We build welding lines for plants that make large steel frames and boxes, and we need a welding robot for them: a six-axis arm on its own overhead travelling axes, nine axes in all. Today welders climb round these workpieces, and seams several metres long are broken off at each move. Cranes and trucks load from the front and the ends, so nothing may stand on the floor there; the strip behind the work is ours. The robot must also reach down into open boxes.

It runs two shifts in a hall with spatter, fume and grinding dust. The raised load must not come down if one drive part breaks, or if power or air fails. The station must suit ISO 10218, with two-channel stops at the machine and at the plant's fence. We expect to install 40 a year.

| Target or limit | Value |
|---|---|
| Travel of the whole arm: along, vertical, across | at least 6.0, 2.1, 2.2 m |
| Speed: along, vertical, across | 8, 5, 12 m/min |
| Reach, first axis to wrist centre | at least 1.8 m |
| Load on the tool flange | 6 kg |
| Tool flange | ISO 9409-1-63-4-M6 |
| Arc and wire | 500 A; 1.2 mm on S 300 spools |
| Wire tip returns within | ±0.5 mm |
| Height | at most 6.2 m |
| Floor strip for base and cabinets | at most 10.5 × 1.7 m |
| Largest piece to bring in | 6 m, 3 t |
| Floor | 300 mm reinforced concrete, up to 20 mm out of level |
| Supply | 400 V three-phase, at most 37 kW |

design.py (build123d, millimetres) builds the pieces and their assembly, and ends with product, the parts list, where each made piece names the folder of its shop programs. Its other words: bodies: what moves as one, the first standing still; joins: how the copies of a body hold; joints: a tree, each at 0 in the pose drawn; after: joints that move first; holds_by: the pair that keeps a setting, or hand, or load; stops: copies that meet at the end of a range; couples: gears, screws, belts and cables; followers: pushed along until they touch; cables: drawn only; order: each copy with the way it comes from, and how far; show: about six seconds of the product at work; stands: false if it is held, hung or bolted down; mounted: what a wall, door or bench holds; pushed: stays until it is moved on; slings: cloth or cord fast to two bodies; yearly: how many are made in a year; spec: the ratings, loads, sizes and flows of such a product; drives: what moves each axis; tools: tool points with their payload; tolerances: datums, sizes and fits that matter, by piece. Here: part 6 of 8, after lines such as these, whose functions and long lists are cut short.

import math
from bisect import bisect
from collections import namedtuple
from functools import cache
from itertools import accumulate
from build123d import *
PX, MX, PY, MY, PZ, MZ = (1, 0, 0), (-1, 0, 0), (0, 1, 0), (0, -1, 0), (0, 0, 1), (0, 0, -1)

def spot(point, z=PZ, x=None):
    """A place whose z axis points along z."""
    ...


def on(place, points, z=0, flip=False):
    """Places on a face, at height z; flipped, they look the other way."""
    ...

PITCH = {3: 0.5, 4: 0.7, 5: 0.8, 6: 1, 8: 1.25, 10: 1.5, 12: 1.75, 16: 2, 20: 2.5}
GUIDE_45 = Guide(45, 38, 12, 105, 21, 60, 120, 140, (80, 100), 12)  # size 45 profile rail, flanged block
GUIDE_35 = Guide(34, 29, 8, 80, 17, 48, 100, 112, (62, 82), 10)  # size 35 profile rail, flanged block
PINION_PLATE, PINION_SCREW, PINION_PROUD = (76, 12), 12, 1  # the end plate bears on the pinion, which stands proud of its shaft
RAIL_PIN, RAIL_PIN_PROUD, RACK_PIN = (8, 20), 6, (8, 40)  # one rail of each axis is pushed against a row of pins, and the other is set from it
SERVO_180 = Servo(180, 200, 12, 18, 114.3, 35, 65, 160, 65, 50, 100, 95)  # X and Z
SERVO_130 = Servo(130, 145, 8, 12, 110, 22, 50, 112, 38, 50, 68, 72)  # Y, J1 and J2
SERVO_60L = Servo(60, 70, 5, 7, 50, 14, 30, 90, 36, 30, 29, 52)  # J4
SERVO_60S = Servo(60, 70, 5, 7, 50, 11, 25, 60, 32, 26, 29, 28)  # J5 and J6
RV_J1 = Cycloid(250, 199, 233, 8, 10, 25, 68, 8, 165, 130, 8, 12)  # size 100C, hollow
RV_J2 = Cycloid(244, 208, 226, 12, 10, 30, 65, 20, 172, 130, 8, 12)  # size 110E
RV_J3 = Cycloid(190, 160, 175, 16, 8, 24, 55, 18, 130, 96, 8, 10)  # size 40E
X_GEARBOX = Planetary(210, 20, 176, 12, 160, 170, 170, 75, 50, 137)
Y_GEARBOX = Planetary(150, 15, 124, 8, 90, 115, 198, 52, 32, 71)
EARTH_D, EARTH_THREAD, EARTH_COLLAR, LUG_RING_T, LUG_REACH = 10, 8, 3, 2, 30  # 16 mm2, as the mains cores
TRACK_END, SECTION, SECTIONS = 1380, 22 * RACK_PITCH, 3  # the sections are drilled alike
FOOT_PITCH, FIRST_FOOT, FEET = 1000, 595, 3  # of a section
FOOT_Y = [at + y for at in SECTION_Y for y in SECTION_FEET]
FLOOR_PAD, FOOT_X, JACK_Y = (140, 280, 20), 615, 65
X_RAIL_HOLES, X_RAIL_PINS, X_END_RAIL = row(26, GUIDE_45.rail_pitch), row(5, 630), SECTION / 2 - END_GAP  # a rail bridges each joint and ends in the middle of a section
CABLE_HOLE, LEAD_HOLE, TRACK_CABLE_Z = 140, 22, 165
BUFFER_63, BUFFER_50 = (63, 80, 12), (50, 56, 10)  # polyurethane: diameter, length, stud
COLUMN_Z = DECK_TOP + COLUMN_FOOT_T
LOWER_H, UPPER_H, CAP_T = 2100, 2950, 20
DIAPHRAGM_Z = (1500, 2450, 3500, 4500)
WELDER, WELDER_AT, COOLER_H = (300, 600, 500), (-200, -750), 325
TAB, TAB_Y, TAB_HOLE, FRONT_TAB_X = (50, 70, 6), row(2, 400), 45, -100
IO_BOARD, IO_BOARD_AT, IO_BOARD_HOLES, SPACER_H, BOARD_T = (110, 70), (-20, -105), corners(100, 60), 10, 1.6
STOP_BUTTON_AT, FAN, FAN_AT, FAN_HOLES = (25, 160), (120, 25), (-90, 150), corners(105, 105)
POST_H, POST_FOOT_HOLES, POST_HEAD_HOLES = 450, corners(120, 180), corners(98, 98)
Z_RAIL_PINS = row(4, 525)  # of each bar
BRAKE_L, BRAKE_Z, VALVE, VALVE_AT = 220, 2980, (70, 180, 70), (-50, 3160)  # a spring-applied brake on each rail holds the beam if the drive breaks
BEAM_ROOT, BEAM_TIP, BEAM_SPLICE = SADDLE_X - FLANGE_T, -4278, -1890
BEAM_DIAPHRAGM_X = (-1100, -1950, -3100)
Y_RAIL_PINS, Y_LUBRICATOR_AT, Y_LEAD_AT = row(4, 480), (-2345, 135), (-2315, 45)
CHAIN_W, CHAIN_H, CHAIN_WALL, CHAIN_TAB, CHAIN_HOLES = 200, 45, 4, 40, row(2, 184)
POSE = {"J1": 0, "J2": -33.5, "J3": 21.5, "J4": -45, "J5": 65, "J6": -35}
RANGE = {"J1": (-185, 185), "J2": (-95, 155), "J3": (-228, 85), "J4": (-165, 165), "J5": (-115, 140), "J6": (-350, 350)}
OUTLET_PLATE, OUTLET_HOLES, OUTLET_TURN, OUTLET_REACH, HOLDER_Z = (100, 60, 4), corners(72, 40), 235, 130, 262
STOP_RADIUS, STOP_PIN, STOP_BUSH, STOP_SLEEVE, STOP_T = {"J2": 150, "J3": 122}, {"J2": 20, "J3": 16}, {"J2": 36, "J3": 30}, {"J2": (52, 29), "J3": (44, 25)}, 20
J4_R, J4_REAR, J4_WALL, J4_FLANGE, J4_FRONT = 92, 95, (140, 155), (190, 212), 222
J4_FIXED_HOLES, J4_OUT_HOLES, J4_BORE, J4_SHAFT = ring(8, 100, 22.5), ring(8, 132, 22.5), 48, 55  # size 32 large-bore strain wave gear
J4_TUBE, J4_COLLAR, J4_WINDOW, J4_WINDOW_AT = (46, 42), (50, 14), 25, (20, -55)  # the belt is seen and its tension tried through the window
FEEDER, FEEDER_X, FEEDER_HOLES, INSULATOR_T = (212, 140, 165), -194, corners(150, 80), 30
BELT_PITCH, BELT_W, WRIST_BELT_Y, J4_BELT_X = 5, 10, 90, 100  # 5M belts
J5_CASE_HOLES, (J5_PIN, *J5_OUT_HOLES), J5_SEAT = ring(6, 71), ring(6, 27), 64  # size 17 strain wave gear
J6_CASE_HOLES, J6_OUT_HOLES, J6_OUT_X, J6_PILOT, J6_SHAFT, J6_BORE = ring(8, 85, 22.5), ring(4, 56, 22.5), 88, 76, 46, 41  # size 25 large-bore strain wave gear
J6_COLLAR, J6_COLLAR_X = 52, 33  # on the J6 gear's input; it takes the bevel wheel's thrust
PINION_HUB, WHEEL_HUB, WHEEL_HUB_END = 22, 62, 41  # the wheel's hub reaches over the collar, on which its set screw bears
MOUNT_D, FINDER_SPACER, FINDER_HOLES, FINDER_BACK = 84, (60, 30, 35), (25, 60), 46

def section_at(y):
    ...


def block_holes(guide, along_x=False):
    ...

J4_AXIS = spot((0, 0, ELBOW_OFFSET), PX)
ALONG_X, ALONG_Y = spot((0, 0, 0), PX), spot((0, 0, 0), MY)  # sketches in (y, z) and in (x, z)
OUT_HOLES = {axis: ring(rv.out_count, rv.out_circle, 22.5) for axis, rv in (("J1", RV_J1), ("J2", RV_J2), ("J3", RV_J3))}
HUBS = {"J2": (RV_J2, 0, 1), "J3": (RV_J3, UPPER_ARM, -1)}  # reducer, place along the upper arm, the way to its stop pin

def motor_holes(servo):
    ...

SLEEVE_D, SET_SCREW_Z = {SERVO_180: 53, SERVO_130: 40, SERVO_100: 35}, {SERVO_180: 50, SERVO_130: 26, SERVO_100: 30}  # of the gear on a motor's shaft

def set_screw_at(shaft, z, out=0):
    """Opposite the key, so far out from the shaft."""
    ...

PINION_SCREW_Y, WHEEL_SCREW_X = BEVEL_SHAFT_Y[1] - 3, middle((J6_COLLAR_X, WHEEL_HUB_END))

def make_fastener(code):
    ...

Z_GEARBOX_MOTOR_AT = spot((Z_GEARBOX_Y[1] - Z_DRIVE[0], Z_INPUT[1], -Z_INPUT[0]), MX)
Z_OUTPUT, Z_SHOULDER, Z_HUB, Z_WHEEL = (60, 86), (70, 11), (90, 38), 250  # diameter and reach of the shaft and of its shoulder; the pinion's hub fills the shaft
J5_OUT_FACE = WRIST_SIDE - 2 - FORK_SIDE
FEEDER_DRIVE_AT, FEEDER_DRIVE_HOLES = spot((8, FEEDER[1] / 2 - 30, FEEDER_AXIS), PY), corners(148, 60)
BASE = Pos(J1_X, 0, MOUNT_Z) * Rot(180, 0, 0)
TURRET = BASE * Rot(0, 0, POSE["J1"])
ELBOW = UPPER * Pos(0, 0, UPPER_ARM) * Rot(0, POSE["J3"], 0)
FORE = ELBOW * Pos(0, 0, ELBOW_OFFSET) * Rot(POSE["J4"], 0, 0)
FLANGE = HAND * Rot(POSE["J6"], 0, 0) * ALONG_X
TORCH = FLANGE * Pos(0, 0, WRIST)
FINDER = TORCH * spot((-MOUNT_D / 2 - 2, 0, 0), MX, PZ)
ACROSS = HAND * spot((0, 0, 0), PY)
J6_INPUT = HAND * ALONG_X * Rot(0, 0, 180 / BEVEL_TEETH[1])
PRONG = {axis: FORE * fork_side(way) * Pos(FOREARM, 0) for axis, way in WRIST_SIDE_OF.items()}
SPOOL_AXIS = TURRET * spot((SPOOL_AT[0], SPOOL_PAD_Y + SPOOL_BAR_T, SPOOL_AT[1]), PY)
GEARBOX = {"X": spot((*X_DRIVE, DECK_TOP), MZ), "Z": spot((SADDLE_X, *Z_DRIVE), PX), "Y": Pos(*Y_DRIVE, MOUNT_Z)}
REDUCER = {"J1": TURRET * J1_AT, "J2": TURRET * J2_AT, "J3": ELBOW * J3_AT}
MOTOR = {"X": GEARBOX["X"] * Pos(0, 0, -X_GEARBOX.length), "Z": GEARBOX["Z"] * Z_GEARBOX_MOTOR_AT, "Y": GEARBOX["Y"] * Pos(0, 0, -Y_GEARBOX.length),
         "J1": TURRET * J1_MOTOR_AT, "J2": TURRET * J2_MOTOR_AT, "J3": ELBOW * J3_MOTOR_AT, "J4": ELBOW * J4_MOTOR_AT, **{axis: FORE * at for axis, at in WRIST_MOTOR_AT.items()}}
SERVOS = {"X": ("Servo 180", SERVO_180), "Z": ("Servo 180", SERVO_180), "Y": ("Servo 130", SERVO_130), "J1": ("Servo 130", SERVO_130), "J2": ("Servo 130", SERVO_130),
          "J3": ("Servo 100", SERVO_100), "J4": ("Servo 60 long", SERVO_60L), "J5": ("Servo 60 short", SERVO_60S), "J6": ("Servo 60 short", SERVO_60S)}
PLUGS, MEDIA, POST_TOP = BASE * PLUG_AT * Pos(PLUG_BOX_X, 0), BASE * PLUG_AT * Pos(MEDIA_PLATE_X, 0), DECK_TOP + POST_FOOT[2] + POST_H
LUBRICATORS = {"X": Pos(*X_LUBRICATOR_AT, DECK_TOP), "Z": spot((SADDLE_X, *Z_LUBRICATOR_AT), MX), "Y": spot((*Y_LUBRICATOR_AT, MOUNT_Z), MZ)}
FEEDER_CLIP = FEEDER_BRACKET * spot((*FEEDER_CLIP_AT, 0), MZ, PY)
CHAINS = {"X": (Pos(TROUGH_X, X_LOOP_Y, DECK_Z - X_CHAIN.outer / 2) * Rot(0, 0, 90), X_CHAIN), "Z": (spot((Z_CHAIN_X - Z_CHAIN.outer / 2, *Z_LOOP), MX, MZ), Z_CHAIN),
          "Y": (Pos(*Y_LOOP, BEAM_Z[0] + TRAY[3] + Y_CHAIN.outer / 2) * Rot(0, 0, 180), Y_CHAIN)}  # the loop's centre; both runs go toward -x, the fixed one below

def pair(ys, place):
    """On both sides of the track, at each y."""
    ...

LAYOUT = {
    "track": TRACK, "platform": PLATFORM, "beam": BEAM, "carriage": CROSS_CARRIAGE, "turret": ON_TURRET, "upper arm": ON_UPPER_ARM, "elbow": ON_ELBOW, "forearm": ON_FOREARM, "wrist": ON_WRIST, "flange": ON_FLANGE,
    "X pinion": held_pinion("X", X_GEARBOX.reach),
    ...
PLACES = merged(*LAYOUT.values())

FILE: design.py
FASTENERS = {name: code for code, names in {  # cap screws are class 12.9; on all that moves they are set with thread-locking compound
    "ROD M20x90": ["Hold-down stud"], "ISO4032 M20": ["Hold-down nut"], "ISO4032 M5": ["Chain anchor nut", "Chain driver nut"], "ISO4032 M8": ["Earth nut"], "ISO4032 M4": ["Filter nut"], "ISO4017 M20x100": ["Jack screw"],
    "ISO4762 M20x55": ["Column screw", "Flange screw", "J2 stop pin"], "ISO4762 M20x25": ["J1 stop dog"], "ISO4762 M16x55": ["Base screw"], "ISO4762 M16x50": ["J3 stop pin"], "ISO4762 M16x45": ["Z gearbox screw", "Joint screw"],
    "ISO10642 M12x35": ["Pinion plate screw"], "ISO4762 M12x50": ["J1 sector screw"], "ISO7380 M6x50": ["J1 buffer screw"],
    "ISO4762 M12x25": ["Splice screw"], "ISO4762 M12x30": ["Spindle screw"], "ISO4762 M12x35": ["X rail screw", "Z rail screw"], "ISO4762 M12x40": ["X motor screw", "Z motor screw"],
    "ISO4762 M12x45": ["X block screw", "Z block screw", "Rail brake screw", "X gearbox screw", "J1 carrier screw", "J2 carrier screw"],
    "ISO4762 M10x20": ["Controller screw"], "ISO4762 M10x30": ["Post screw"], "ISO4762 M10x40": ["J1 case screw"], "ISO4762 M10x65": ["J2 sector screw"], "ISO10642 M10x40": ["Y block screw"],
    "ISO4762 M10x45": ["J2 case screw", "J3 carrier screw"],
    "ISO4762 M8x12": ["Earth screw"], "ISO4762 M8x20": ["Feeder bracket screw", "J3 motor screw"], "ISO4762 M8x25": ["Driver screw", "Y motor screw", "J1 motor screw", "J2 motor screw", "Cleaner screw", "Spool bracket screw"],
    "ISO4762 M8x30": ["Y rail screw"], "ISO4762 M8x35": ["Y rack screw", "Y gearbox screw", "Fork screw"], "ISO4762 M8x40": ["J3 case screw"], "ISO4762 M8x45": ["X rack screw", "Z rack screw", "Feeder screw"], "ISO4762 M8x60": ["J3 sector screw"],
    "ISO10642 M8x25": ["Shelf screw"], "ISO4026 M8x8": ["Wrist plug"], "ISO10642 M6x16": ["Deck cover screw"],
    "ISO7380 M6x12": ["Track cover screw", "Guard screw", "Tray screw", "Clip screw", "Bellows screw"], "ISO4762 M6x16": ["Tab screw", "Box screw"], "ISO4762 M6x20": ["Torch screw", "J4 plate screw"],
    "ISO4762 M6x90": ["Finder screw"], "ISO4026 M6x6": ["Gear set screw"], "ISO7380 M5x10": ["Spool guard screw"],
    "ISO4762 M5x12": ["J5 motor screw", "J6 motor screw", "Hub cover screw"], "ISO4762 M5x14": ["J4 motor screw", "Glide bar screw"],
    "ISO4762 M5x16": ["Media plate screw", "J5 output screw", "Tool flange screw"], "ISO4762 M5x50": ["Chain anchor screw", "X chain screw"], "ISO4762 M5x55": ["Y chain screw"], "ISO4762 M5x80": ["Z chain screw"],
    "ISO4762 M5x20": ["Switch screw", "Feeder drive screw"], "ISO4762 M5x25": ["J4 case screw"], "ISO4762 M5x30": ["J4 output screw"], "ISO4762 M5x40": ["Line clamp screw"], "ISO4762 M5x45": ["Plug box screw"],
    "ISO7380 M4x6": ["Lid screw", "Outlet screw"], "ISO7380 M4x8": ["Unit screw", "Resistor screw", "Regulator screw"], "ISO7380 M4x10": ["Main switch screw", "Lubricator screw", "Valve screw", "Fork lid screw"],
    "ISO4762 M4x12": ["Motor plate screw"], "ISO4762 M4x16": ["Fork cover screw", "Trunnion screw"], "ISO4762 M4x20": ["Entry screw", "Filter screw"],
    "ISO4762 M4x25": ["J5 case screw", "Fan screw"], "ISO4026 M4x6": ["Pinion set screw"], "ISO4026 M4x5": ["Pulley set screw", "Wheel set screw"],
    "ISO7380 M3x6": ["Board screw"], "ISO4762 M3x18": ["J6 case screw"], "ISO4762 M3x8": ["Socket screw"],
    "ISO2338 16x50": ["Column dowel", "Flange dowel"], "ISO2338 12x35": ["Base dowel"], "ISO2338 10x24": ["Splice dowel"], "ISO2338 %dx%d" % RAIL_PIN: ["Rail pin"], "ISO2338 %dx%d" % RACK_PIN: ["Rack pin"],
    "ISO2338 6x12": ["Tool dowel"], "ISO2338 4x10": ["J5 dowel"],
}.items() for name in names}


def copies(name, piece=None):
    """Every copy of a piece in its place; a fastener is made from its standard's name."""
    piece = piece or make_fastener(FASTENERS[name])
    return [Part(piece.wrapped.Moved(at.wrapped)) for at in PLACES[name]]


# ================================================================ names of copies, steps of assembly, joints
def names(piece, body=None, pick=slice(None)):
    """The names of a piece's copies: all, or those on one body; pick takes some of them."""
    owners = [b for b, held in LAYOUT.items() for _ in held.get(piece, [])]
    found = [f"{piece}-{k + 1}" for k, b in enumerate(owners) if body in (None, b)]
    return found[pick] if isinstance(pick, slice) else [found[pick]]


def place_of(copy):
    piece, _, number = copy.rpartition("-")
    return PLACES[piece][int(number) - 1]


def copy_at(piece, at):
    return next(copy for copy in names(piece) if place_of(copy) is at)


def way_of(place, sign=1):
    return [round(sign * v, 5) + 0 for v in place.z_axis.direction]


def put(what, way=PZ, travel=300, body=None, pick=slice(None)):
    """One step; what is a piece's name or a list of copies, and way a direction or a place whose z axis gives it."""
    return {"put": names(what, body, pick) if isinstance(what, str) else what, "from": way_of(way) if isinstance(way, Location) else list(way), "travel": travel}


def screws(piece, body=None, pick=slice(None)):
    """Fasteners go in along their own axes, one step for each direction."""
    ways = {}
    for copy in names(piece, body, pick):
        ways.setdefault(tuple(way_of(place_of(copy))), []).append(copy)
    length = int(FASTENERS[piece].partition("x")[2] or 60) if piece in FASTENERS else 40
    return [put(same, way, length + 5) for way, same in ways.items()]


def one_by_one(piece, way=None, travel=300, body=None):
    return [put([copy], way or place_of(copy), travel) for copy in names(piece, body)]


def rail_screws(piece, blocks, guide, shift):
    """The blocks are pushed along for the screws that lie under them."""
    (step,) = screws(piece)
    length = lambda block: BRAKE_L if block in names("Rail brake") else guide.length
    under = [copy for copy in step["put"] if any((place_of(copy).position - place_of(b).position).length < 0.65 * length(b) for b in blocks)]
    return [{**step, "put": [copy for copy in step["put"] if copy not in under]}, {**step, "put": under, "aside": {b: list(shift) for b in blocks}}]


def sideways(piece, body, out, then):
    """Screws that come down a channel, and go in across it."""
    return [{"put": step["put"], "path": [[out * v for v in step["from"]], list(then)]} for step in screws(piece, body)]


def group(name, steps, way, travel=300):
    return [{"group": name, "steps": steps}, put([f"@{name}"], way, travel)]


def laid_in(piece):
    return {"put": names(piece), "in_place": "wound"}


def back(place):
    return way_of(place, -1)


def first(*pieces):
    return [f"{piece}-1" for piece in pieces]


def joined(piece, other, kind="weld", count=1):
    """Each copy of the piece with the nearest copies of the other."""
    near = lambda copy: sorted(names(other), key=lambda o: (place_of(o).position - place_of(copy).position).length)
    return [[copy, mate, kind] for copy in names(piece) for mate in near(copy)[:count]]


def motor_parts(axis):
    name = SERVOS[axis][0]
    return [copy_at(piece, MOTOR[axis]) for piece in (f"{name} stator", f"{name} rotor", f"{name} brake", "Y servo encoder" if axis == "Y" else f"{name} encoder")]


def geared_motor(axis, gear, travel=120):
    """The motor takes its first gear, goes in and is screwed down."""
    return [*group(f"{axis} motor", [put(motor_parts(axis)), put(gear, MOTOR[axis], 80), *screws("Gear set screw", f"{axis} rotor")], back(MOTOR[axis]), travel), *screws(f"{axis} motor screw")]


def greased(axis, body):
    return [put("Lubricator", LUBRICATORS[axis], body=body), *screws("Lubricator screw", body)]


def linear_drive(axis):
    at, pinion = GEARBOX[axis], f"{axis} pinion"
    plate = [put("Pinion plate", at, 30, pinion), *screws("Pinion plate screw", pinion)] if "Pinion plate" in LAYOUT[pinion] else []
    return [*group(f"{axis} gearbox", [put(first(f"{axis} gearbox case", f"{axis} gearbox output")), put(pinion, at, 90), *plate], back(at), 200), *screws(f"{axis} gearbox screw"),
            *geared_motor(axis, f"{axis} gearbox input", 200)]


def earth(body, *studs):
    return [put(piece, LAYOUT[body][piece][k], 20, body, k) for k in studs for piece in ("Earth stud", "Earth lug", "Earth nut")]


def track_section(k):
    both, feet = slice(2 * k, 2 * k + 2), slice(FEET * k, FEET * (k + 1))
    end = [put("Track end plate", (0, 1 - k, 0), pick=k // 2), put("X limit cam", PX, pick=k // 2)] if k != 1 else []
    webs = [put("Foot web", way, 400, pick=slice(4 * feet.start + side, 4 * feet.stop, 2)) for side, way in enumerate((MX, PX))]
    return group(f"section {k + 1}", [put("Sleeper", pick=feet), put("Track girder", pick=both), put("Cross tie", pick=feet), *webs, put("Joint flange", PY, pick=both), put("Tapped joint flange", MY, pick=both),
                                      put("Track wall", pick=both), *end, put("X rail pad", pick=both), put("X rack pad", pick=k), *earth("track", k), put("Chain trough", pick=k)], PZ, 400)


def cycloid(axis):
    """The reducer, with its O-ring, goes into its register."""
    parts = first(f"{axis} reducer case", f"{axis} reducer carrier") + first("J1 reducer sun") * (axis == "J1")
    return group(f"{axis} reducer", [put(parts), put(f"{axis} O-ring", back(REDUCER[axis]), 40), *[put("J1 centre gear", TURRET, 40)] * (axis == "J1")], REDUCER[axis], 80)


def wrist_motor(axis, k):
    at = MOTOR[axis]
    steps = [put("Wrist motor plate", pick=k), put(motor_parts(axis), back(at), 50), *screws(f"{axis} motor screw"), put("Wrist motor pulley", at, 40, pick=k), *screws("Pulley set screw", f"{axis} rotor")]
    return [*group(f"{axis} motor", steps, at, 160), laid_in(f"{axis} belt"), *screws("Motor plate screw", pick=slice(4 * k, 4 * k + 4))]


def hinge(name, parent, place, moves=None):
    travel = {"range": [end - POSE[name] for end in RANGE[name]]} if name in RANGE else {}
    return {"name": name, "type": "hinge", "on": parent, "moves": moves or name, "at": list(place.position), "axis": way_of(place), **travel}


def slide(name, parent, moves, at, way, travel):
    return {"name": name, "type": "slide", "on": parent, "moves": moves, "at": list(at), "axis": list(way), "range": list(travel)}


def geared(follower, driver, ratio, *between):
    return {"follows": follower, "drive": driver, "ratio": ratio, "between": first(*between), "unit": True}


def drive(axis, rated, peak, speed, **more):
    return {"joint": axis, "by": motor_parts(axis)[:2], "rated": rated, "peak": peak, "speed": speed, "brake": True, **more}


def made(material, finish, *pieces):
    return {piece: {"folder": piece.lower().replace(" ", "_"), "material": material, "finish": finish, **({"threads": THREADS[piece]} if piece in THREADS else {})} for piece in pieces}


def bought(title, finish, parts, material="steel"):
    """parts: each piece of the unit with its grams, and with its own finish where that differs."""
    parts = {piece: value if isinstance(value, tuple) else (value, finish) for piece, value in parts.items()}
    return {piece: {"bought": title, "material": material, "finish": look, "grams": grams, **({"threads": THREADS[piece]} if piece in THREADS else {})} for piece, (grams, look) in parts.items()}


def servo_unit(name, title, grams):
    return bought(f"AC servo motor {title}, 24 V spring brake, multi-turn absolute encoder", "black paint",
                  {f"{name} stator": 0.58 * grams, f"{name} rotor": (0.24 * grams, "steel"), f"{name} brake": 0.15 * grams, f"{name} encoder": 0.03 * grams,
                   **({"Y servo encoder": (0.03 * grams, "#a8281e paint")} if name == "Servo 130" else {})})


def threads(places, size, depth, male=False, pitch=None):
    return [{"male": male, "d": size, "pitch": pitch or PITCH[size], "from": list(at.position), "to": list((at * Pos(0, 0, -depth)).position)} for at in places]


HERE = Location()
THREADS = {
    **{piece: threads(on(HERE, block_holes(g), g.height), g.screw, 20) for piece, g in (("Runner block 45", GUIDE_45), ("Rail brake", GUIDE_45), ("Runner block 35", GUIDE_35))},
    **{f"{axis} buffer": threads([HERE], b[2], 1.25 * b[2], True) for axis, b in (("X", BUFFER_63), ("Z", BUFFER_63), ("Y", BUFFER_50))},
    "Floor pad": threads([Pos(0, 0, FLOOR_PAD[2])], 20, FLOOR_PAD[2]),
    **{f"{axis} gearbox case": threads(on(HERE, motor_holes(m), -g.length, True), m.screw, 2 * m.screw) for axis, g, m in (("X", X_GEARBOX, SERVO_180), ("Y", Y_GEARBOX, SERVO_130))},
    "Z gearbox case": threads(on(Z_GEARBOX_MOTOR_AT, motor_holes(SERVO_180), flip=True), 12, 24),
    **{f"{axis} gearbox output": threads([Pos(0, 0, end)], PINION_SCREW, 2 * PINION_SCREW) for axis, end in (("X", X_GEARBOX.reach), ("Z", Z_OUTPUT[1]))},
    **{f"{axis} reducer carrier": threads(on(HERE, OUT_HOLES[axis], rv.length), rv.out_screw, 22) for axis, rv in (("J1", RV_J1), ("J2", RV_J2), ("J3", RV_J3))},
    "J4 gear case": threads(on(HERE, J4_FIXED_HOLES, J4_WALL[1], True), 5, 12),
    "J5 gear output": threads(on(HERE, J5_OUT_HOLES, J5_OUT_FACE, True), 5, 10),
    "J6 gear output": threads(on(HERE, J6_OUT_HOLES, J6_OUT_X), 5, 10),
    "Bevel pinion": threads([spot((PINION_HUB / 2, 0, PINION_SCREW_Y), PX)], 4, 6),
    "Bevel wheel": threads([set_screw_at(WHEEL_HUB, WHEEL_SCREW_X)], 4, (WHEEL_HUB - J6_COLLAR) / 2),
    "J6 driven pulley": threads([spot((11, 0, -6), PX)], 4, 5),
    **{f"{axis} {'gearbox' if axis in GEARBOX else 'reducer'} input": threads([set_screw_at(SLEEVE_D[m], SET_SCREW_Z[m])], 6, (SLEEVE_D[m] - m.shaft) / 2) for axis, (_, m) in SERVOS.items() if axis in (*GEARBOX, *HUBS)},
    **{piece: threads([set_screw_at(shaft, BELT_W / 2, 7)], 4, 7) for piece, shaft in (("J4 motor pulley", SERVO_60L.shaft), ("J4 driven pulley", J4_SHAFT), ("Wrist motor pulley", SERVO_60S.shaft), ("J5 driven pulley", 8))},
    "Eye bolt": threads([HERE], 16, 27, True),
    "Eye bolt nut": threads([Pos(0, 0, 13)], 16, 13),
    "Grease plug": threads([HERE], 6, 8, True),
    "Earth stud": threads([Pos(0, 0, 15)], EARTH_THREAD, 15 - EARTH_COLLAR, True),
    "Filter fan": threads(on(HERE, FAN_HOLES, flip=True), 4, 10),
    "Base socket": threads([HERE], 20, 6, True, 1.5),
    "Hose coupling": threads([HERE], 12, 8, True),
    "Drag pin": threads([HERE], 12, 18, True),
    "Board spacer": threads([HERE], 3, 3.5, True) + threads([Pos(0, 0, SPACER_H)], 3, 6),
    "Torch mount": threads([spot((-MOUNT_D / 2 - 2, 0, z), MX) for z in FINDER_HOLES], 6, 12),
    "Wire feeder case": threads(on(HERE, FEEDER_HOLES, flip=True), 8, 14) + threads(on(FEEDER_DRIVE_AT, FEEDER_DRIVE_HOLES), 5, 10),
    "Spool spindle": threads([spot((0, 0, 0), MZ)], 12, 22),
    "Hose holder": threads([HERE], 6, 10, True),
    "Wire outlet": threads(on(HERE, OUTLET_HOLES, flip=True), 4, OUTLET_PLATE[2]),
    "Cooler case": threads(pair(TAB_Y, spot((WELDER[0] / 2, 0, TAB_HOLE), PX)), 6, 12),
    "Torch cleaner": threads(on(HERE, POST_HEAD_HOLES, flip=True), 8, 16),
}
PALE, ORANGE, DARK, RED = "#d3d9d2 paint", "#ee6a24 paint", "#2d2f33 paint", "#d2303a plastic"
S235, S355 = "mild steel S235", "structural steel S355"
PIECES = {
    **made(S235, PALE, "Floor pad", "Sleeper", "Track wall", "Arm rib", "Column duct", "Root tray", "X rail pad", "X rack pad", "Track end plate", "X limit cam", "Splice plate", "Box entry end", "Box plain end",
           "Column diaphragm", "Column cap", "Column rib", "Z rail pad", "Z rack pad", "Z limit cam", "Stop lug", "Chain anchor post", "Shelf arm", "Shelf tie", "Arm end plate", "Shelf bearer",
           "Welder shelf", "Box shelf", "Controller shelf", "Retaining tab", "Striker", "Chain driver post", "Saddle guard", "Beam diaphragm", "Beam end plate", "Y rail pad", "Y rack pad",
           "Y limit cam", "Y stop", "Carriage plate", "Chain driver", "Track cover", "Chain trough", "Chain tray", "Spool bracket", "Deck cover"),
    **made(S355, PALE, "Track girder", "Cross tie", "Foot web", "Joint flange", "Tapped joint flange", "Block carrier", "Carrier haunch", "Skirt", "Platform deck", "Column foot", "Lower column plate", "Upper column plate", "Front gusset", "Rear gusset", "Saddle plate", "Beam flange", "Root side plate", "Tip side plate",
           "Root chord plate", "Tip chord plate", "Side rib", "Top rib"),
    **made("steel DC01", PALE, "Box body", "Box lid"),
    **made(S235, DARK, "Post foot", "Cleaner post", "Post head"),
    **made(S235, "zinc steel", "Chassis plate", "Wrist motor plate", "J2 stop sector", "J3 stop sector"),
    **made(S355, "zinc steel", "Drag slider", "Drag tooth", "J1 stop sector", "Pinion plate"),
    **made(S355, "#8d9b9c paint", "Feeder bracket"),
    **made("ductile iron", ORANGE, "Arm base", "Turret", "Upper arm"),
    **made("aluminium A356", ORANGE, "Elbow housing", "Forearm", "Fork"),
    **made("aluminium A356", DARK, "Wrist body"),
    **made("aluminium 5052-H32", ORANGE, "J2 hub cover", "J3 hub cover", "Fork lid"),
    **made("aluminium 6061-T6", "aluminium", "Plug box", "Media plate", "J4 motor plate", "J4 guide tube", "Wrist trunnion"),
    **made("aluminium 6061-T6", "black anodised aluminium", "Finder spacer"),
    **made("case-hardening steel 16MnCr5", "steel", "J1 centre gear", "J1 pinion"),
    **made("steel C45", "blackened steel", "J1 cable tube", "Bevel shaft", "Tool flange"),
    **made("phenolic laminate", "#26211e plastic", "Feeder insulator"),
    **made("PA12", ORANGE, "Fork cover"),
    **made("FR4", "green", "Interface board", "Battery board"),
    **bought("profile rail guide size 45, flanged ball blocks with wipers", "steel", {"X rail": 28600, "X end rail": 14100, "Z rail": 41300, "Runner block 45": 2790}),
    **bought("profile rail guide size 35, flanged ball blocks with wipers", "steel", {"Y rail": 22900, "Runner block 35": 1560}),
    **bought("spring-applied rail brake for size 45, 15 kN, released by oil pressure", "blackened steel", {"Rail brake": 8000}),
    **bought("air-over-oil booster with monitored 24 V 5 W dump valve, for two rail brakes", "aluminium", {"Brake valve": 2400}, "aluminium"),
    **bought("grease lubricator 24 V 5 W, 400 cm3, with distributor", DARK, {"Lubricator": 1200}, "PA6-GF30"),
    **bought("hardened helical rack and pinion set, module 4, 24 teeth", "blackened steel", {"X rack": 21200, "Z rack": 31800, "X pinion": 1850, "Z pinion": 2600}),
    **bought("hardened helical rack and pinion set, module 3, 18 teeth", "blackened steel", {"Y rack": 17600, "Y pinion": 450}),
    **bought("polyurethane buffer 63 x 80, M12 stud", "#b5c23a rubber", {"X buffer": 260, "Z buffer": 260}, "rubber"),
    **bought("polyurethane buffer 50 x 56, M10 stud", "#b5c23a rubber", {"Y buffer": 120}, "rubber"),
    **bought("solid polyurethane spring block 40 x 35 x 90, 95 Shore A", "#b5c23a rubber", {"J1 buffer": 155}, "rubber"),
    **{piece: part for axis, (d, length) in STOP_SLEEVE.items() for name, look, grams, material in (("sleeve", "black rubber", 30, "rubber"), ("bush", "steel", 130, "steel"))
       for piece, part in bought(f"stop roller {d} x {length}, polyurethane bonded on a steel bush", look, {f"{axis} stop {name}": grams}, material).items()},
    **bought(f"push-in grommet for a {CABLE_HOLE} hole", "black rubber", {"Cable grommet": 35}, "rubber EPDM"),
    **bought(f"push-in grommet for a {LEAD_HOLE} hole", "black rubber", {"Lead grommet": 3}, "rubber EPDM"),
    **bought(f"push-in blanking plug for a {J4_WINDOW} hole", "black rubber", {"J4 window plug": 5}, "rubber EPDM"),
    **bought("screw plug M6 with bonded seal", "zinc steel", {"Grease plug": 5}),
    **bought("inductive limit and home switch, 24 V, two channels", "#d8b020 plastic", {"Limit switch": 90}, "PBT-GF30"),
    **bought(f"energy chain {CHAIN_W} x {CHAIN_H} with its end brackets", "black plastic", {"Energy chain fixed end": 220}, "PA6-GF30"),
    **bought(f"driver bracket of an energy chain {CHAIN_W} x {CHAIN_H}", "black plastic", {"Energy chain moving end": 220}, "PA6-GF30"),
    **bought(f"split strain-relief block {CHAIN_W} wide, with rubber inserts of 8 to 24", "black plastic", {"Line clamp": 160}, "PA6-GF30"),

    **bought(f"split strain-relief block {CHAIN_W} wide, with rubber inserts of 8 to 11", "black plastic", {"Mains clamp": 180}, "PA6-GF30"),
    **bought("glide bar 25 x 45 for an energy chain's trough, cut to length", "black plastic", {"Glide bar": 1420}, "HDPE"),
    **bought("flame-resistant bellows with steel slats, lower", "#34373b fabric", {"Lower bellows": 5600}, "fabric"),
    **bought("flame-resistant bellows with steel slats, upper", "#34373b fabric", {"Upper bellows": 3900}, "fabric"),
    **bought("eye bolt DIN 580 M16", "zinc steel", {"Eye bolt": 280}),
    **bought("weld nut DIN 929 M16", "steel", {"Eye bolt nut": 30}),
    **servo_unit("Servo 180", "400 V 4.4 kW 28 N m 1500 rpm", 27000),
    **servo_unit("Servo 130", "400 V 3 kW 9.6 N m 3000 rpm", 10500),
    **servo_unit("Servo 100", "400 V 1.2 kW 3.8 N m 3000 rpm", 4900),
    **servo_unit("Servo 60 long", "400 V 400 W 1.27 N m 3000 rpm", 1700),
    **servo_unit("Servo 60 short", "400 V 200 W 0.64 N m 3000 rpm", 1250),
    **bought("planetary gearbox size 180, 40:1", "aluminium", {"X gearbox case": 19000, "X gearbox output": 9000, "X gearbox input": 1000}),
    **bought("helical-bevel gearbox, flange mounted, 71:1", "steel", {"Z gearbox case": (58000, "#24409a paint"), "Z gearbox output": 22000, "Z gearbox input": 1500}),
    **bought("planetary gearbox size 115, 30:1", "aluminium", {"Y gearbox case": 5600, "Y gearbox output": 2700, "Y gearbox input": 600}),
    **bought("hollow cycloidal reducer size 100C, 36.75:1, with angular contact main bearings", "steel", {"J1 reducer case": 8200, "J1 reducer carrier": 10300, "J1 reducer sun": 1000}),
    **bought("cycloidal reducer size 110E, 161:1, with angular contact main bearings", "steel", {"J2 reducer case": 6600, "J2 reducer carrier": 10300, "J2 reducer input": 500}),
    **bought("cycloidal reducer size 40E, 121:1, with angular contact main bearings", "steel", {"J3 reducer case": 3700, "J3 reducer carrier": 5300, "J3 reducer input": 300}),
    **bought("large-bore hollow strain wave gear size 32, 50:1, with crossed roller bearing", "steel", {"J4 gear case": 1300, "J4 gear output": 1500, "J4 gear input": 600}),
    **bought("strain wave gear size 17, 50:1, with crossed roller bearing", "steel", {"J5 gear case": 480, "J5 gear output": 120, "J5 gear input": 100}),
    **bought("large-bore hollow strain wave gear size 25, 30:1, with crossed roller bearing", "blackened steel", {"J6 gear case": 850, "J6 gear output": 330, "J6 gear input": 250}),
    **{f"{axis} O-ring": {"bought": f"ORING {rv.pilot - 3}x2", "material": "rubber NBR"} for axis, rv in (("J1", RV_J1), ("J2", RV_J2), ("J3", RV_J3))},
    **{piece: part for piece, size, grams in (("J1 tube seal", "60 x 75 x 8", 18), ("J1 motor seal", "50 x 65 x 8", 15), ("J2 motor seal", "40 x 62 x 8", 20), ("J3 motor seal", "35 x 52 x 7", 12), ("J4 seal", "142 x 160 x 8", 50), ("J6 seal", "40 x 47 x 4", 4),
                                              ("Bevel shaft seal", "12 x 24 x 7", 4))
       for part in bought(f"radial lip seal {size}, NBR", "black rubber", {piece: grams}, "rubber NBR").values()},
    **{piece: part for piece, title, grams in (("J4 motor pulley", "32 teeth, bore 14", 60), ("J4 driven pulley", "48 teeth, bore 55", 70), ("Wrist motor pulley", "20 teeth, bore 11", 25), ("J5 driven pulley", "30 teeth, bore 8", 60), ("J6 driven pulley", "20 teeth, with hub", 35))
       for part in bought(f"timing pulley 5M, {title}", "aluminium", {piece: grams}, "aluminium").values()},
    **{f"{axis} belt": part for axis, length in (("J4", 400), ("J5", 975), ("J6", 760)) for part in bought(f"toothed belt {length}-5M-10", "black rubber", {axis: length / 25}, "rubber").values()},
    **bought("hardened bevel gear pair, module 1.5, 34 and 48 teeth", "steel", {"Bevel pinion": 120, "Bevel wheel": 200}),
    **bought("sealed ball bearing 16010, 50 x 80 x 10", "steel", {"Wrist bearing inner ring": 75, "Wrist bearing outer ring": 105}),
    **bought("sealed ball bearing 6001-2RS, 12 x 28 x 8", "steel", {"Shaft bearing inner ring": 9, "Shaft bearing outer ring": 13}),
    **bought("cushioned cable clip, 52 mm", "zinc steel", {"Harness clip": 80}),
    **bought("keyed circular socket, M20 x 1.5, 12 poles, 8 A", "nickel", {"Base socket": 70}, "brass"),
    **bought("keyed flange socket MIL-DTL-5015 shell 28, 26 poles, 500 V 23 A", "nickel", {"Power socket": 90}, "aluminium"),
    **bought("keyed flange socket MIL-DTL-26482 shell 16, 26 poles", "nickel", {"Signal socket": 30}, "aluminium"),
    **bought("insulated welding panel socket EN 60974-12, 70-95 mm2, 500 A", "black plastic", {"Welding socket": 130}, "brass"),
    **bought("self-sealing quick coupling DN 5 for water or gas, M12 with hose tail", "brass", {"Hose coupling": 55}, "brass"),
    **bought("shoulder screw ISO 7379 16 x 30, M12", "blackened steel", {"Drag pin": 95}),
    **bought("hexagon spacer M3 x 10, male and female", "brass", {"Board spacer": 2}, "brass"),
    **bought("water-cooled robot torch 500 A, 45 degree neck, with collision mount, its 24 V switch, and eight signal cores in its cable", "black plastic", {"Torch mount": 1100, "Torch neck": (650, "nickel")}, "brass"),
    **bought("laser seam finder 24 V 10 W, with window", DARK, {"Seam finder": 650}, "aluminium"),
    **bought("four-roll robot wire feeder 24 V 100 W", RED, {"Wire feeder case": 3800, "Wire feeder drive": (2200, "aluminium")}, "PA6-GF30"),
    **bought("spool holder with friction brake", "#d8d8d0 plastic", {"Spool spindle": (350, "steel"), "Spool hub": 250, "Spool knob": 60}, "PA6-GF30"),
    **bought("spool of welding wire 1.2 mm, S 300, 300 x 103, 15 kg", "#3b3f44 plastic", {"Wire spool": 15700}, "PS"),
    **bought("clear spool cover with wire outlet", "clear", {"Spool guard": 650, "Wire outlet": (220, "nickel")}, "PC"),
    **bought("hose holder with ring, M6 stud", "black plastic", {"Hose holder": 110}, "PA6-GF30"),
    **bought("pulsed MIG welding source 400 V 500 A with water cooler", DARK, {"Cooler case": 22000, "Cooler front": (1000, RED), "Cooler grille": 400, "Cooler cap": (40, "#d8d8d0 plastic"), "Welding source case": 44000,
                                                                              "Welding source front": (1800, RED), "Welding source grille": 400, "Welding source panel": (800, "#cfdad8 plastic"), "Welding source cover": (220, "clear"),
                                                                              "Welding source plug": (150, "black rubber")}),
    **bought("robot controller 400 V 3.8 kVA, six servo drives, fieldbus master for three external axes, two-channel stop input, with isolator", "#46535c paint", {"Controller cabinet": 98000, "Controller door": (11500, ORANGE), "Controller isolator": (300, RED)}),
    **bought("pneumatic torch cleaner with reamer, wire cutter and spray, 24 V", "#22242e paint", {"Torch cleaner": 14000}),
    **bought("servo drive 400 V 5 kW with fieldbus, safe torque off and brake output", "#3a3d42 plastic", {"Servo drive": 3600}, "aluminium"),
    **bought("power supply 400 V to 24 V 10 A", "aluminium", {"Power supply": 900}, "aluminium"),
    **bought("two-channel safety relay 24 V with instant and delayed outputs", "#d8b020 plastic", {"Safety relay": 350}, "PA6-GF30 V0"),
    **bought("mains terminal block 400 V 63 A with four branch breakers and earth bar", "grey plastic", {"Terminal block": 1700}, "PA6-GF30 V0"),
    **bought("contactor 400 V 40 A, 24 V coil, with mirror contact", "grey plastic", {"Contactor": 550}, "PA6-GF30 V0"),
    **bought("lockable main switch 400 V 63 A, three poles", RED, {"Main switch": 330}, "PA6-GF30 V0"),
    **bought("control station 24 V with two-channel emergency stop, reset button and gate switch socket", "#d8b020 plastic", {"Fence station": 550}, "PC"),
    **bought("louvred vent filter IP54 for a 120 opening", "#d3d9d2 plastic", {"Vent filter": 120}, "ABS V0"),
    **bought("self-adhesive foam gasket 10 x 4.5", "black rubber", {"Lid gasket": 12}, "foam"),
    **bought("ring pull with seal and clamp nut", "chrome", {"Lid pull": 60}, "zinc"),
    **bought("air filter and regulator G1/4 with gauge", DARK, {"Air regulator": 300}, "aluminium"),
    **bought("filter fan 24 V 5 W, 120 x 120", "black plastic", {"Filter fan": 200}, "PBT-GF30 V0"),
    **bought("braking resistor 40 ohm 500 W with thermal switch, metal-cased", "aluminium", {"Braking resistor": 950}, "aluminium"),
    **bought("earthing weld stud M8 with collar", "steel", {"Earth stud": 10}),
    **bought("crimped cable lug 16 mm2, M8", "nickel", {"Earth lug": 10}, "copper"),
    **bought("split cable entry frame with a clamping grommet for each of 14 cables", "black plastic", {"Cable entry": 180}, "PA6-GF30"),
    **bought("emergency stop button 22 mm, two channels, with its clamp nut", RED, {"Stop button": 70}, "PA6-GF30"),
    **{piece: {"bought": code, "finish": "zinc steel" if code.startswith(("ISO7380", "ROD", "ISO4032")) else "steel" if code.startswith("ISO2338") else "blackened steel"} for piece, code in FASTENERS.items()},
}
JOINS = [  # welds are MAG fillets, and butts where plates are spliced; the pale box is TIG welded, and the earth studs are stud welded
    *[[f"{piece}-{k + 1}", f"Track girder-{2 * (k // FEET) + side}", "weld"] for piece in ("Sleeper", "Cross tie") for k in range(len(FOOT_Y)) for side in (1, 2)],
    *[[f"Foot web-{k + 1}", f"Track girder-{2 * (k // (4 * FEET)) + k % 2 + 1}", "weld"] for k in range(4 * len(FOOT_Y))],
    *joined("Cross tie", "Sleeper"), *joined("Foot web", "Sleeper"), *joined("Foot web", "Cross tie"), *joined("Track wall", "Track girder"), *joined("X rail pad", "Track girder"), *joined("X rack pad", "Track wall"),
    *joined("Joint flange", "Track girder"), *joined("Tapped joint flange", "Track girder"), *joined("Cross tie", "Chain trough"),
    *[[plate, flange, "weld"] for plate, flanges in zip(names("Track end plate"), (names("Joint flange")[:2], names("Tapped joint flange")[-2:])) for flange in flanges],
    *joined("X limit cam", "Track wall"), *joined("Skirt", "Block carrier"), *joined("Skirt", "Platform deck"),
    *joined("Carrier haunch", "Block carrier"), *joined("Carrier haunch", "Skirt"), *joined("Drag tooth", "Drag slider"),
    *joined("Lower column plate", "Column foot"), *joined("Upper column plate", "Lower column plate"), *joined("Column cap", "Upper column plate", count=4),
    *[[f"{tier} column plate-{k + 1}", f"{tier} column plate-{(k + 1) % 4 + 1}", "weld"] for tier in ("Lower", "Upper") for k in range(4)],
    *[[f"Column diaphragm-{k + 1}", f"{'Lower' if z < COLUMN_Z + LOWER_H else 'Upper'} column plate-{wall}", "weld"] for k, z in enumerate(DIAPHRAGM_Z) for wall in (1, 2, 3)],
    *[[copy, f"{tier} column plate-{wall}", "weld"] for wall, bars in ((4, names("Z rail pad")[::2] + names("Z rack pad")), (1, ["Column rib-1"]), (3, ["Column rib-2", "Column duct-1"]))
      for copy in bars for tier in ("Lower", "Upper")],  # the seat bars along both edges, from end to end
    *[[copy, "Upper column plate-4", "weld"] for copy in names("Z rail pad")[1::2]], ["Chain anchor post-1", "Upper column plate-3", "weld"],
    *[[f"{piece}-{k}", f"{tier} column plate-4", "weld"] for piece in ("Z limit cam", "Stop lug") for k, tier in ((1, "Lower"), (2, "Upper"))],
    *joined("Front gusset", "Column foot"), *joined("Rear gusset", "Column foot"), *[[copy, "Lower column plate-1", "weld"] for copy in names("Front gusset") + names("Shelf arm") + names("Arm rib")],
    *[[copy, "Lower column plate-3", "weld"] for copy in names("Rear gusset")],
    *joined("Shelf tie", "Shelf arm", count=2), *joined("Arm rib", "Shelf arm"), *joined("Arm end plate", "Shelf arm"), *joined("Shelf bearer", "Shelf arm"), *joined("Retaining tab", "Welder shelf"),
    *joined("Box entry end", "Box body"), *joined("Box plain end", "Box body"), *joined("Post foot", "Cleaner post"), *joined("Post head", "Cleaner post"),
    *joined("Striker", "Saddle plate"), *joined("Chain driver post", "Saddle plate"),
    *[join for piece in ("Root side plate", "Root chord plate", "Side rib", "Top rib") for join in joined(piece, "Beam flange")],
    *[join for part in ("Root", "Tip") for join in joined(f"{part} chord plate", f"{part} side plate", count=2)],
    *joined("Tip side plate", "Root side plate"), *joined("Tip chord plate", "Root chord plate"), *joined("Beam end plate", "Tip side plate", count=2),
    *[[f"Beam diaphragm-{k + 1}", f"{'Root' if x > BEAM_SPLICE else 'Tip'} side plate-{wall}", "weld"] for k, x in enumerate(BEAM_DIAPHRAGM_X) for wall in (1, 2)],
    *joined("Side rib", "Root side plate"), *joined("Top rib", "Root side plate"),
    *[[copy, "Tip chord plate-1", "weld"] for copy in names("Y rail pad") + first("Y rack pad", "Y limit cam") + names("Y stop")[:2]],
    *[[copy, "Root chord plate-1", "weld"] for copy in names("Y rail pad")[::2] + ["Y rack pad-1", "Y limit cam-2"] + names("Y stop")[2:]],
    *[[copy, plate, "weld"] for copy, plate in zip(names("Eye bolt nut") + names("Earth stud"), ["Tip chord plate-2", "Beam end plate-1", *names("Track wall")[1::2],
      *first("Lower column plate", "Box body", "Box lid"), "Lower column plate-3", *first("Chain driver post") * 2, "Root side plate-2", "Tip side plate-2", *first("Carriage plate") * 2])],
    *[[copy, plate, "press"] for copy, plate in zip(names("Cable grommet") + names("Lead grommet"), ["Track end plate-2", "Lower column plate-1", "Lower column plate-3", *first(*["Platform deck"] * 3, *["Saddle plate"] * 2, "Carriage plate")])],
    *[[copy, f"X rail pad-{2 * (k // len(X_RAIL_PINS)) + 1}", "press"] for k, copy in enumerate(names("Rail pin", "track"))],
    *[[copy, f"X rack pad-{section_at(place_of(copy).position.Y) + 1}", "press"] for copy in names("Rack pin", "track")],
    *[[copy, f"{axis} {kind.lower()} pad-{k // len(pins) + 1}", "press"] for axis, body, pins in (("Z", "platform", Z_RAIL_PINS), ("Y", "beam", Y_RAIL_PINS))
      for kind in ("Rail", "Rack") for k, copy in enumerate(names(f"{kind} pin", body))],
    *[join for pin, piece in (("Splice", "Splice plate"), ("Column", "Platform deck"), ("Flange", "Saddle plate"), ("Base", "Carriage plate"), ("J5", "Wrist body")) for join in joined(f"{pin} dowel", piece, "press")],
    *[[*first(a, b), "press"] for a, b in (  # these gears are shrunk on, and keyed as well
        *[(f"{axis} pinion", f"{axis} gearbox output") for axis in GEARBOX], ("J1 centre gear", "J1 reducer sun"), ("J1 cable tube", "Arm base"), ("J4 guide tube", "J4 gear output"), ("J4 window plug", "J4 motor plate"),
        ("Wrist bearing inner ring", "Wrist trunnion"), ("Wrist bearing outer ring", "Fork"),
        ("J1 tube seal", "Turret"), ("J1 motor seal", "Turret"), ("J2 motor seal", "Turret"), ("J3 motor seal", "Elbow housing"), ("J4 seal", "Elbow housing"), ("J6 seal", "Wrist body"),
        ("Bevel shaft seal", "Wrist trunnion"), ("Tool dowel", "Tool flange"))],
    *joined("Shaft bearing inner ring", "Bevel shaft", "press"), *joined("Shaft bearing outer ring", "Wrist trunnion", "press"),
    [*first("Stop button", "Box plain end"), "clamp"], [*first("Lid pull", "Box lid"), "clamp"], [*first("Lid gasket", "Box lid"), "glue"],
]


CHASSIS_STEPS = [
    put("Chassis plate"), put(names("Servo drive") + names("Contactor") + first("Power supply", "Safety relay", "Terminal block")), *screws("Unit screw"),
    *screws("Board spacer", "platform"), put("Interface board"), *screws("Board screw", "platform")]
BOX_STEPS = [
    put("Box body"), put("Box entry end", MX), put("Box plain end", PX), put("Vent filter", PY, pick=1), *screws("Filter screw"), *screws("Filter nut"), *group("chassis", CHASSIS_STEPS, PZ), *earth("platform", 1),
    put("Filter fan"), put("Vent filter", PX, pick=0), *screws("Fan screw"), put("Stop button", PX, 60), put("Main switch", PX, 60), *screws("Main switch screw"), put("Cable entry", MX), *screws("Entry screw")]
PLATFORM_STEPS = [
    put("Platform deck"), put("Skirt", MZ), put("Block carrier", MZ), put("Carrier haunch", MZ), put("Limit switch", MX, body="platform"), *sideways("Switch screw", "platform", 40, (0, 0, -200)),
    put("Energy chain moving end", MZ, body="platform"), put("Mains clamp", MZ, body="platform"), *screws("X chain screw"), *screws("Column dowel"), put("Lead grommet", body="platform")]
COLUMN_STEPS = [
    put("Column foot"), *[put("Lower column plate", pick=k) for k in range(3)], *[put("Column diaphragm", PZ, 1200, pick=k) for k in range(2)],
    *[put("Upper column plate", pick=k) for k in range(3)], *[put("Column diaphragm", MX, 700, pick=k) for k in (2, 3)],
    put("Lower column plate", MX, pick=3), put("Upper column plate", MX, pick=3), put("Column cap"),
    put("Column rib", MY, pick=0), put("Column rib", PY, pick=1), put("Front gusset", MY, 500), put("Rear gusset", PY),
    put(names("Z rail pad") + names("Z rack pad"), MX), put(names("Z limit cam") + names("Stop lug"), MX), put("Chain anchor post", PY), put("Column duct", PY),
    put("Shelf arm", MY), put("Arm rib", MY), put("Shelf tie"), put("Arm end plate", MY), put("Shelf bearer"), *earth("platform", 0, 3), *one_by_one("Cable grommet", travel=30, body="platform")]
BEAM_STEPS = [
    put("Root side plate"), put("Root chord plate", MZ, pick=0), put("Tip side plate", MX), put("Tip chord plate", MZ, pick=0), put("Beam diaphragm", PZ, 500),
    put("Root chord plate", pick=1), *group("top plate", [put("Tip chord plate", pick=1), put("Eye bolt nut", MZ, pick=0)], PZ), put("Beam flange", PX),
    *group("end plate", [put("Beam end plate"), put("Eye bolt nut", PX, pick=1)], MX), put("Top rib"), put("Side rib", MY, pick=slice(2)), put("Side rib", PY, pick=slice(2, 4)),
    put(names("Y limit cam") + names("Y stop"), MZ), put("Y rack pad", MZ), put("Y rail pad", MZ), *screws("Eye bolt"), *screws("Y buffer"), put("Y rack", MZ), *screws("Y rack screw"), *screws("Rack pin", "beam"), *screws("Rail pin", "beam"),
    *[step for k in range(2) for step in group(f"Y guide {k + 1}", [put("Y rail", pick=k), put("Runner block 35", MX, 2000, pick=slice(2 * k, 2 * k + 2))], MZ)], *rail_screws("Y rail screw", names("Runner block 35"), GUIDE_35, (240, 0, 0)),
    put(first("Chain tray", "Root tray"), PY), *screws("Tray screw"), *earth("beam", 2, 3)]
TRUNNION_STEPS = [
    put("Wrist trunnion"), put(first("Shaft bearing inner ring", "Shaft bearing outer ring"), back(ACROSS), 30),
    *group("bevel shaft", [put("Bevel shaft"), put("Bevel pinion", back(ACROSS), 30), *screws("Pinion set screw")], back(ACROSS), 90),
    put("Bevel shaft seal", ACROSS, 50), put(["Shaft bearing inner ring-2", "Shaft bearing outer ring-2"], ACROSS, 50)]
FORK_STEPS = [
    put("Fork"), *group("wrist", [put("Wrist body"), put("J6 seal", J6_INPUT, 60)], FORE * ALONG_X, 150), put("J5 dowel", PRONG["J5"], 60),
    put(first("J5 gear case", "J5 gear output", "J5 gear input"), PRONG["J5"], 60), *screws("J5 case screw"), *sideways("J5 output screw", None, 21, [150 * v for v in back(J6_INPUT)]), *screws("Wrist plug"),
    *group("J6 gear", [put(first("J6 gear case", "J6 gear output", "J6 gear input")), put("Bevel wheel", back(J6_INPUT), 40), *screws("Wheel set screw")], J6_INPUT, 80), *screws("J6 case screw"),
    *group("trunnion", TRUNNION_STEPS, ACROSS, 90), *screws("Trunnion screw"), put(first("Wrist bearing inner ring", "Wrist bearing outer ring"), ACROSS, 50),
    put("J5 driven pulley", PRONG["J5"], 30), *screws("Pulley set screw", "J5 input"), put("J6 driven pulley", ACROSS, 40), *screws("Pulley set screw", "J6 shaft"),
    *wrist_motor("J5", 0), *wrist_motor("J6", 1), *one_by_one("Fork cover", travel=60), *screws("Fork cover screw"),
    *one_by_one("Fork lid"), *screws("Fork lid screw"), *group("tool flange", [put("Tool flange"), put("Tool dowel", FLANGE, 30)], FLANGE, 100), *screws("Tool flange screw")]
FOREARM_STEPS = [
    put("Forearm"), *group("J4 gear", [put(first("J4 gear case", "J4 gear output", "J4 gear input")), put("J4 guide tube", FORE * ALONG_X, 130)], back(FORE * ALONG_X), 60),
    *screws("J4 output screw"), put("J4 driven pulley", back(FORE * ALONG_X), 40), *screws("Pulley set screw", "J4 input")]
ELBOW_STEPS = [
    put("Elbow housing"), put("J3 motor seal", REDUCER["J3"], 60), *cycloid("J3"), *screws("J3 case screw"), put("J3 stop sector", REDUCER["J3"], 60), *screws("J3 sector screw"),
    *geared_motor("J3", "J3 reducer input", 240), *screws("Grease plug", "elbow"), put("J4 seal", ELBOW * J4_AXIS, 60), *group("forearm", FOREARM_STEPS, ELBOW * J4_AXIS, 160), *screws("J4 case screw"), laid_in("J4 belt"),
    *group("J4 drive", [put("J4 motor plate"), put(motor_parts("J4"), back(MOTOR["J4"]), 60), *screws("J4 motor screw"), put("J4 motor pulley", MOTOR["J4"], 40), *screws("Pulley set screw", "J4 rotor")], back(MOTOR["J4"]), 200),
    *screws("J4 plate screw"), put("J4 window plug", back(MOTOR["J4"]), 30), *group("fork", FORK_STEPS, FORE * ALONG_X, 60), *one_by_one("Fork screw", travel=40)]
PLUG_STEPS = [
    put("Plug box"), put(first("Power socket", "Signal socket"), PLUGS), *screws("Socket screw", pick=slice(8)), *screws("Board spacer", "carriage"), put("Battery board", back(PLUGS), 60), *screws("Board screw", "carriage")]
MEDIA_STEPS = [put("Media plate"), *one_by_one("Hose coupling", travel=40), *screws("Base socket"), put("Welding socket", MEDIA), *screws("Socket screw", pick=slice(8, None))]
ARM_STEPS = [
    put("Turret"), put("J1 tube seal", REDUCER["J1"], 60), put("J1 motor seal", TURRET, 60), put("J2 motor seal", REDUCER["J2"], 60), *cycloid("J1"), *screws("J1 case screw"), *screws("J1 stop dog"),
    *group("base", [put("Arm base"), put("J1 cable tube", BASE, 160), *group("drag stop", [put("Drag slider"), put("Drag tooth", BASE)], BASE), *screws("Drag pin"),
                    put("J1 stop sector", BASE), *screws("J1 sector screw"), put("J1 buffer", BASE), *screws("J1 buffer screw")], REDUCER["J1"], 160), *screws("J1 carrier screw"), *geared_motor("J1", "J1 pinion", 460),
    *cycloid("J2"), *screws("J2 case screw"), put("J2 stop sector", REDUCER["J2"], 60), *screws("J2 sector screw"), *geared_motor("J2", "J2 reducer input", 320), *screws("Grease plug", "turret"),
    *group("upper arm", [put("Upper arm"), *[put(first(f"{axis} stop sleeve", f"{axis} stop bush"), back(REDUCER["J2"])) for axis in HUBS], *screws("J2 stop pin"), *screws("J3 stop pin")], REDUCER["J2"], 100), *screws("J2 carrier screw"),
    *group("elbow", ELBOW_STEPS, back(REDUCER["J3"]), 150), *screws("J3 carrier screw"), put(first("J2 hub cover", "J3 hub cover"), REDUCER["J2"]), *screws("Hub cover screw"),
    put("Harness clip", REDUCER["J2"], body="upper arm"), *screws("Clip screw", "upper arm"), *group("plug box", PLUG_STEPS, PLUGS), *screws("Plug box screw"), *group("media plate", MEDIA_STEPS, MEDIA), *screws("Media plate screw")]
ORDER = [
    put("Floor pad"), *screws("Hold-down stud"), *[step for k in range(SECTIONS) for step in track_section(k)], *screws("Jack screw"), *screws("Joint screw"), *screws("Hold-down nut"),
    *one_by_one("Splice plate", travel=40), *sideways("Splice screw", None, 55, (0, 0, 300)), *sideways("Splice dowel", None, 55, (0, 0, 300)), *screws("X buffer"),
    put("Glide bar"), *screws("Glide bar screw"), put("Cable grommet", MY, 30, "track"), *screws("Rail pin", "track"),
    put("X end rail", pick=slice(2)), put("X rail", pick=slice(2)), *screws("X rail screw", pick=slice(3 * len(X_RAIL_HOLES))), put("Runner block 45", MY, 3400, "platform"),
    put("X rail", pick=slice(2, 4)), put("X end rail", pick=slice(2, 4)), *screws("X rail screw", pick=slice(3 * len(X_RAIL_HOLES), None)), *one_by_one("X rack"), *screws("X rack screw"), *screws("Rack pin", "track"),
    put("Energy chain fixed end", body="track"), put("Mains clamp", body="track"), *screws("Chain anchor screw", "track"), *screws("Chain anchor nut", "track"), *group("platform", PLATFORM_STEPS, PZ), *screws("X block screw"), put("Deck cover"), *screws("Deck cover screw"),
    put("Track cover", PY, SECTION, pick=slice(2)), *[put("Track cover", pick=slice(2 * k, 2 * k + 2)) for k in (1, 2)], *screws("Track cover screw"), *linear_drive("X"), *greased("X", "platform"),
    *group("column", COLUMN_STEPS, PZ, 600), *one_by_one("Column screw", travel=60), put("Z rack", MX), *screws("Z rack screw"), *screws("Rack pin", "platform"), *screws("Rail pin", "platform"), *screws("Z buffer"),
    *[step for k in range(2) for step in group(f"Z guide {k + 1}", [put("Z rail", pick=k), put("Runner block 45", PZ, 2800, "beam", k), put("Rail brake", PZ, 2800, pick=k), put("Runner block 45", PZ, 2800, "beam", slice(k + 2, None, 2))], MX)],
    *rail_screws("Z rail screw", names("Runner block 45", "beam") + names("Rail brake"), GUIDE_45, (0, 0, 1320)),
    *group("saddle", [put("Saddle plate"), put("Striker", PX), put("Chain driver post", MX), *earth("beam", 0, 1), put("Limit switch", PX, body="beam"), *screws("Switch screw", "beam"), put("Lead grommet", MX, 30, "beam"), *screws("Flange dowel")], MX, 200),
    *screws("Z block screw"), *screws("Rail brake screw"), put("Brake valve", MX), *screws("Valve screw"), *greased("Z", "beam"), *linear_drive("Z"),
    put("Energy chain fixed end", PY, body="platform"), put("Line clamp", MX, 100, "platform", 0), *screws("Chain anchor screw", "platform"),
    put("Line clamp", PX, 100, "platform", slice(1, None)), *screws("Line clamp screw", "platform"),
    put("Energy chain moving end", PY, body="beam"), put("Line clamp", PX, 100, "beam", 0), *screws("Z chain screw"), *screws("Chain driver nut", "beam"),
    put("Saddle guard", MY, pick=0), put("Saddle guard", PY, 8, pick=1), *screws("Guard screw"), put(first("Lower bellows", "Upper bellows"), MX, 150),
    *[step for k in range(4) for step in screws("Bellows screw", pick=slice(2 * k, 2 * k + 2))],
    *group("beam", BEAM_STEPS, MX), *one_by_one("Flange screw", travel=60),
    *group("carriage", [put("Carriage plate"), *earth("carriage", 0, 1), put("Limit switch", body="carriage"), *screws("Switch screw", "carriage"), put("Lead grommet", MZ, 30, "carriage"), *screws("Base dowel")], MZ),
    *screws("Y block screw"), *linear_drive("Y"), *greased("Y", "carriage"),
    put("Energy chain fixed end", body="beam"), put("Line clamp", PZ, 100, "beam", slice(1, None)), *screws("Chain anchor screw", "beam"), *screws("Chain anchor nut", "beam"), *screws("Line clamp screw", "beam"),
    put("Chain driver", PY, 450), *screws("Driver screw"), put("Energy chain moving end", MX, 150, "carriage"), put("Line clamp", MZ, 100, "carriage"), *screws("Y chain screw"), *screws("Chain driver nut", "carriage"),
    *group("arm", ARM_STEPS, MZ), *one_by_one("Base screw", travel=60), put("Earth lug", MEDIA, 40, "carriage", 2), *screws("Earth screw"),
    *group("feeder", [put("Feeder bracket"), put("Feeder insulator", ELBOW), put(first("Wire feeder case", "Wire feeder drive"), ELBOW), *screws("Feeder drive screw"), *screws("Feeder screw"),
                      put("Harness clip", FEEDER_CLIP, body="elbow"), *screws("Clip screw", "elbow")], back(MOTOR["J4"])), *screws("Feeder bracket screw"),
    put(first("Torch mount", "Torch neck"), TORCH, 60), *screws("Torch screw"), put("Finder spacer", FINDER, 60), put("Seam finder", FINDER, 60), *screws("Finder screw"),
    *group("spool holder", [put("Spool bracket"), *screws("Hose holder"), put("Spool guard", SPOOL_AXIS), *screws("Spool guard screw"), *screws("Wire outlet"), *screws("Outlet screw"),
                            put(first("Spool spindle", "Spool hub"), SPOOL_AXIS), *screws("Spindle screw")], SPOOL_AXIS), *screws("Spool bracket screw"),
    put("Wire spool", SPOOL_AXIS), put("Spool knob", SPOOL_AXIS),
    *group("welder shelf", [put("Welder shelf"), put("Retaining tab")], PZ), put(first("Box shelf", "Controller shelf")), *screws("Shelf screw"), put("Braking resistor", MZ, 100), *screws("Resistor screw"),
    put(first("Cooler case", "Cooler front", "Cooler grille", "Cooler cap")), *screws("Tab screw"), put(first(*[f"Welding source {part}" for part in ("case", "front", "grille", "panel", "cover")]) + names("Welding source plug")),
    put(first("Controller cabinet", "Controller door", "Controller isolator")), *screws("Controller screw"),
    *group("box", BOX_STEPS, PZ), *screws("Box screw"), *group("lid", [put("Box lid"), *earth("platform", 2), put("Lid pull"), put("Lid gasket", MZ)], PZ), *screws("Lid screw"),
    *group("post", [put("Post foot"), put("Cleaner post"), put("Post head"), put("Air regulator", PX), *screws("Regulator screw")], PZ), *screws("Post screw"), put("Torch cleaner"), *screws("Cleaner screw"), put("Fence station"),
]


BEND = 3.4  # radius of a cable that lies still, x d; in the energy chains it is 7.5 x d or more, and for the bundled hoses 6 x d
BLACK, WATER, EARTH, GREASE = "black rubber", ("#c8404a rubber", "#3a62c8 rubber"), "#9cc020 plastic", "#e8d8c0 plastic"
STRANDS = {"welding": (6.5, -13.5), "media": (8, 10.5), "power": (-14.5, 7), "signal": (-12, -12.5)}  # side by side in the J1 tube and in the clips


def via(body, place, *points):
    """Corners of a cable's way on one body; a fourth figure is the radius there."""
    return [(body, (place * Pos(*p[:3])).position, p[3] if len(p) > 3 else 0) for p in points]


def fixed(*points):
    return via("platform", HERE, *points)


def on_beam(*points):
    return via("beam", HERE, *points)


def on_carriage(*points):
    return via("carriage", HERE, *points)


def on_elbow(*points):
    return via("elbow", ELBOW, *points)


def cable(d, finish, *legs, radius=0):
    """Straight from corner to corner and bent round each; two bends that lie close share the run between them."""
    way = [point for leg in legs for point in leg]
    runs = [b[1] - a[1] for a, b in zip(way, way[1:])]
    turns = [math.radians(a.get_angle(b)) for a, b in zip(runs, runs[1:])]
    wish = [0, *[(r or radius or BEND * d) * math.tan(turn / 2) for (_, _, r), turn in zip(way[1:], turns)], 0]
    room = [min(1, run.length / max(a + b, 1)) for run, a, b in zip(runs, wish, wish[1:])]
    points = [(*way[0][:2], runs[0])]
    for k, ((body, at, _), turn) in enumerate(zip(way[1:], turns)):
        a, b, leg = runs[k].normalized(), runs[k + 1].normalized(), wish[k + 1] * min(room[k:k + 2])
        crown = [(body, at + (b - a).normalized() * leg * math.tan(turn / 4), a + b)] if turn > 1 else []
        points += [(body, at - a * leg, a), *crown, (body, at + b * leg, b)]
    points.append((*way[-1][:2], runs[-1]))
    points = [p for p, after in zip(points, points[1:]) if (after[1] - p[1]).length > 1] + points[-1:]
    return {"d": d, "finish": finish, "through": [[body, list(at), list(heading.normalized())] for body, at, heading in points]}


def beside(way, offset):
    """A strand of a bundle whose middle takes that way."""
    strand = [(way[0][0], way[0][1] + offset, 0)]
    for before, (body, at, r), after in zip(way, way[1:], way[2:]):
        a, b = (at - before[1]).normalized(), (after[1] - at).normalized()
        mitre = offset - a * offset.dot(b) / (1 + a.dot(b))
        strand.append((body, at + mitre, r and r - offset.dot((b - a * a.dot(b)).normalized())))
        offset = mitre - b * mitre.dot(b)
    return strand + [(way[-1][0], way[-1][1] + offset, 0)]


def in_chain(axis, lane, start, loop, end):
    """Along an energy chain, from its fixed to its moving end."""
    at, c = CHAINS[axis]
    r = (c.outer - CHAIN_H) / 2
    return via(start, at, (-c.fixed, -lane, -r)) + via(loop, at, (r, -lane, -r, r), (r, -lane, r, r)) + via(end, at, (-c.moving, -lane, r))
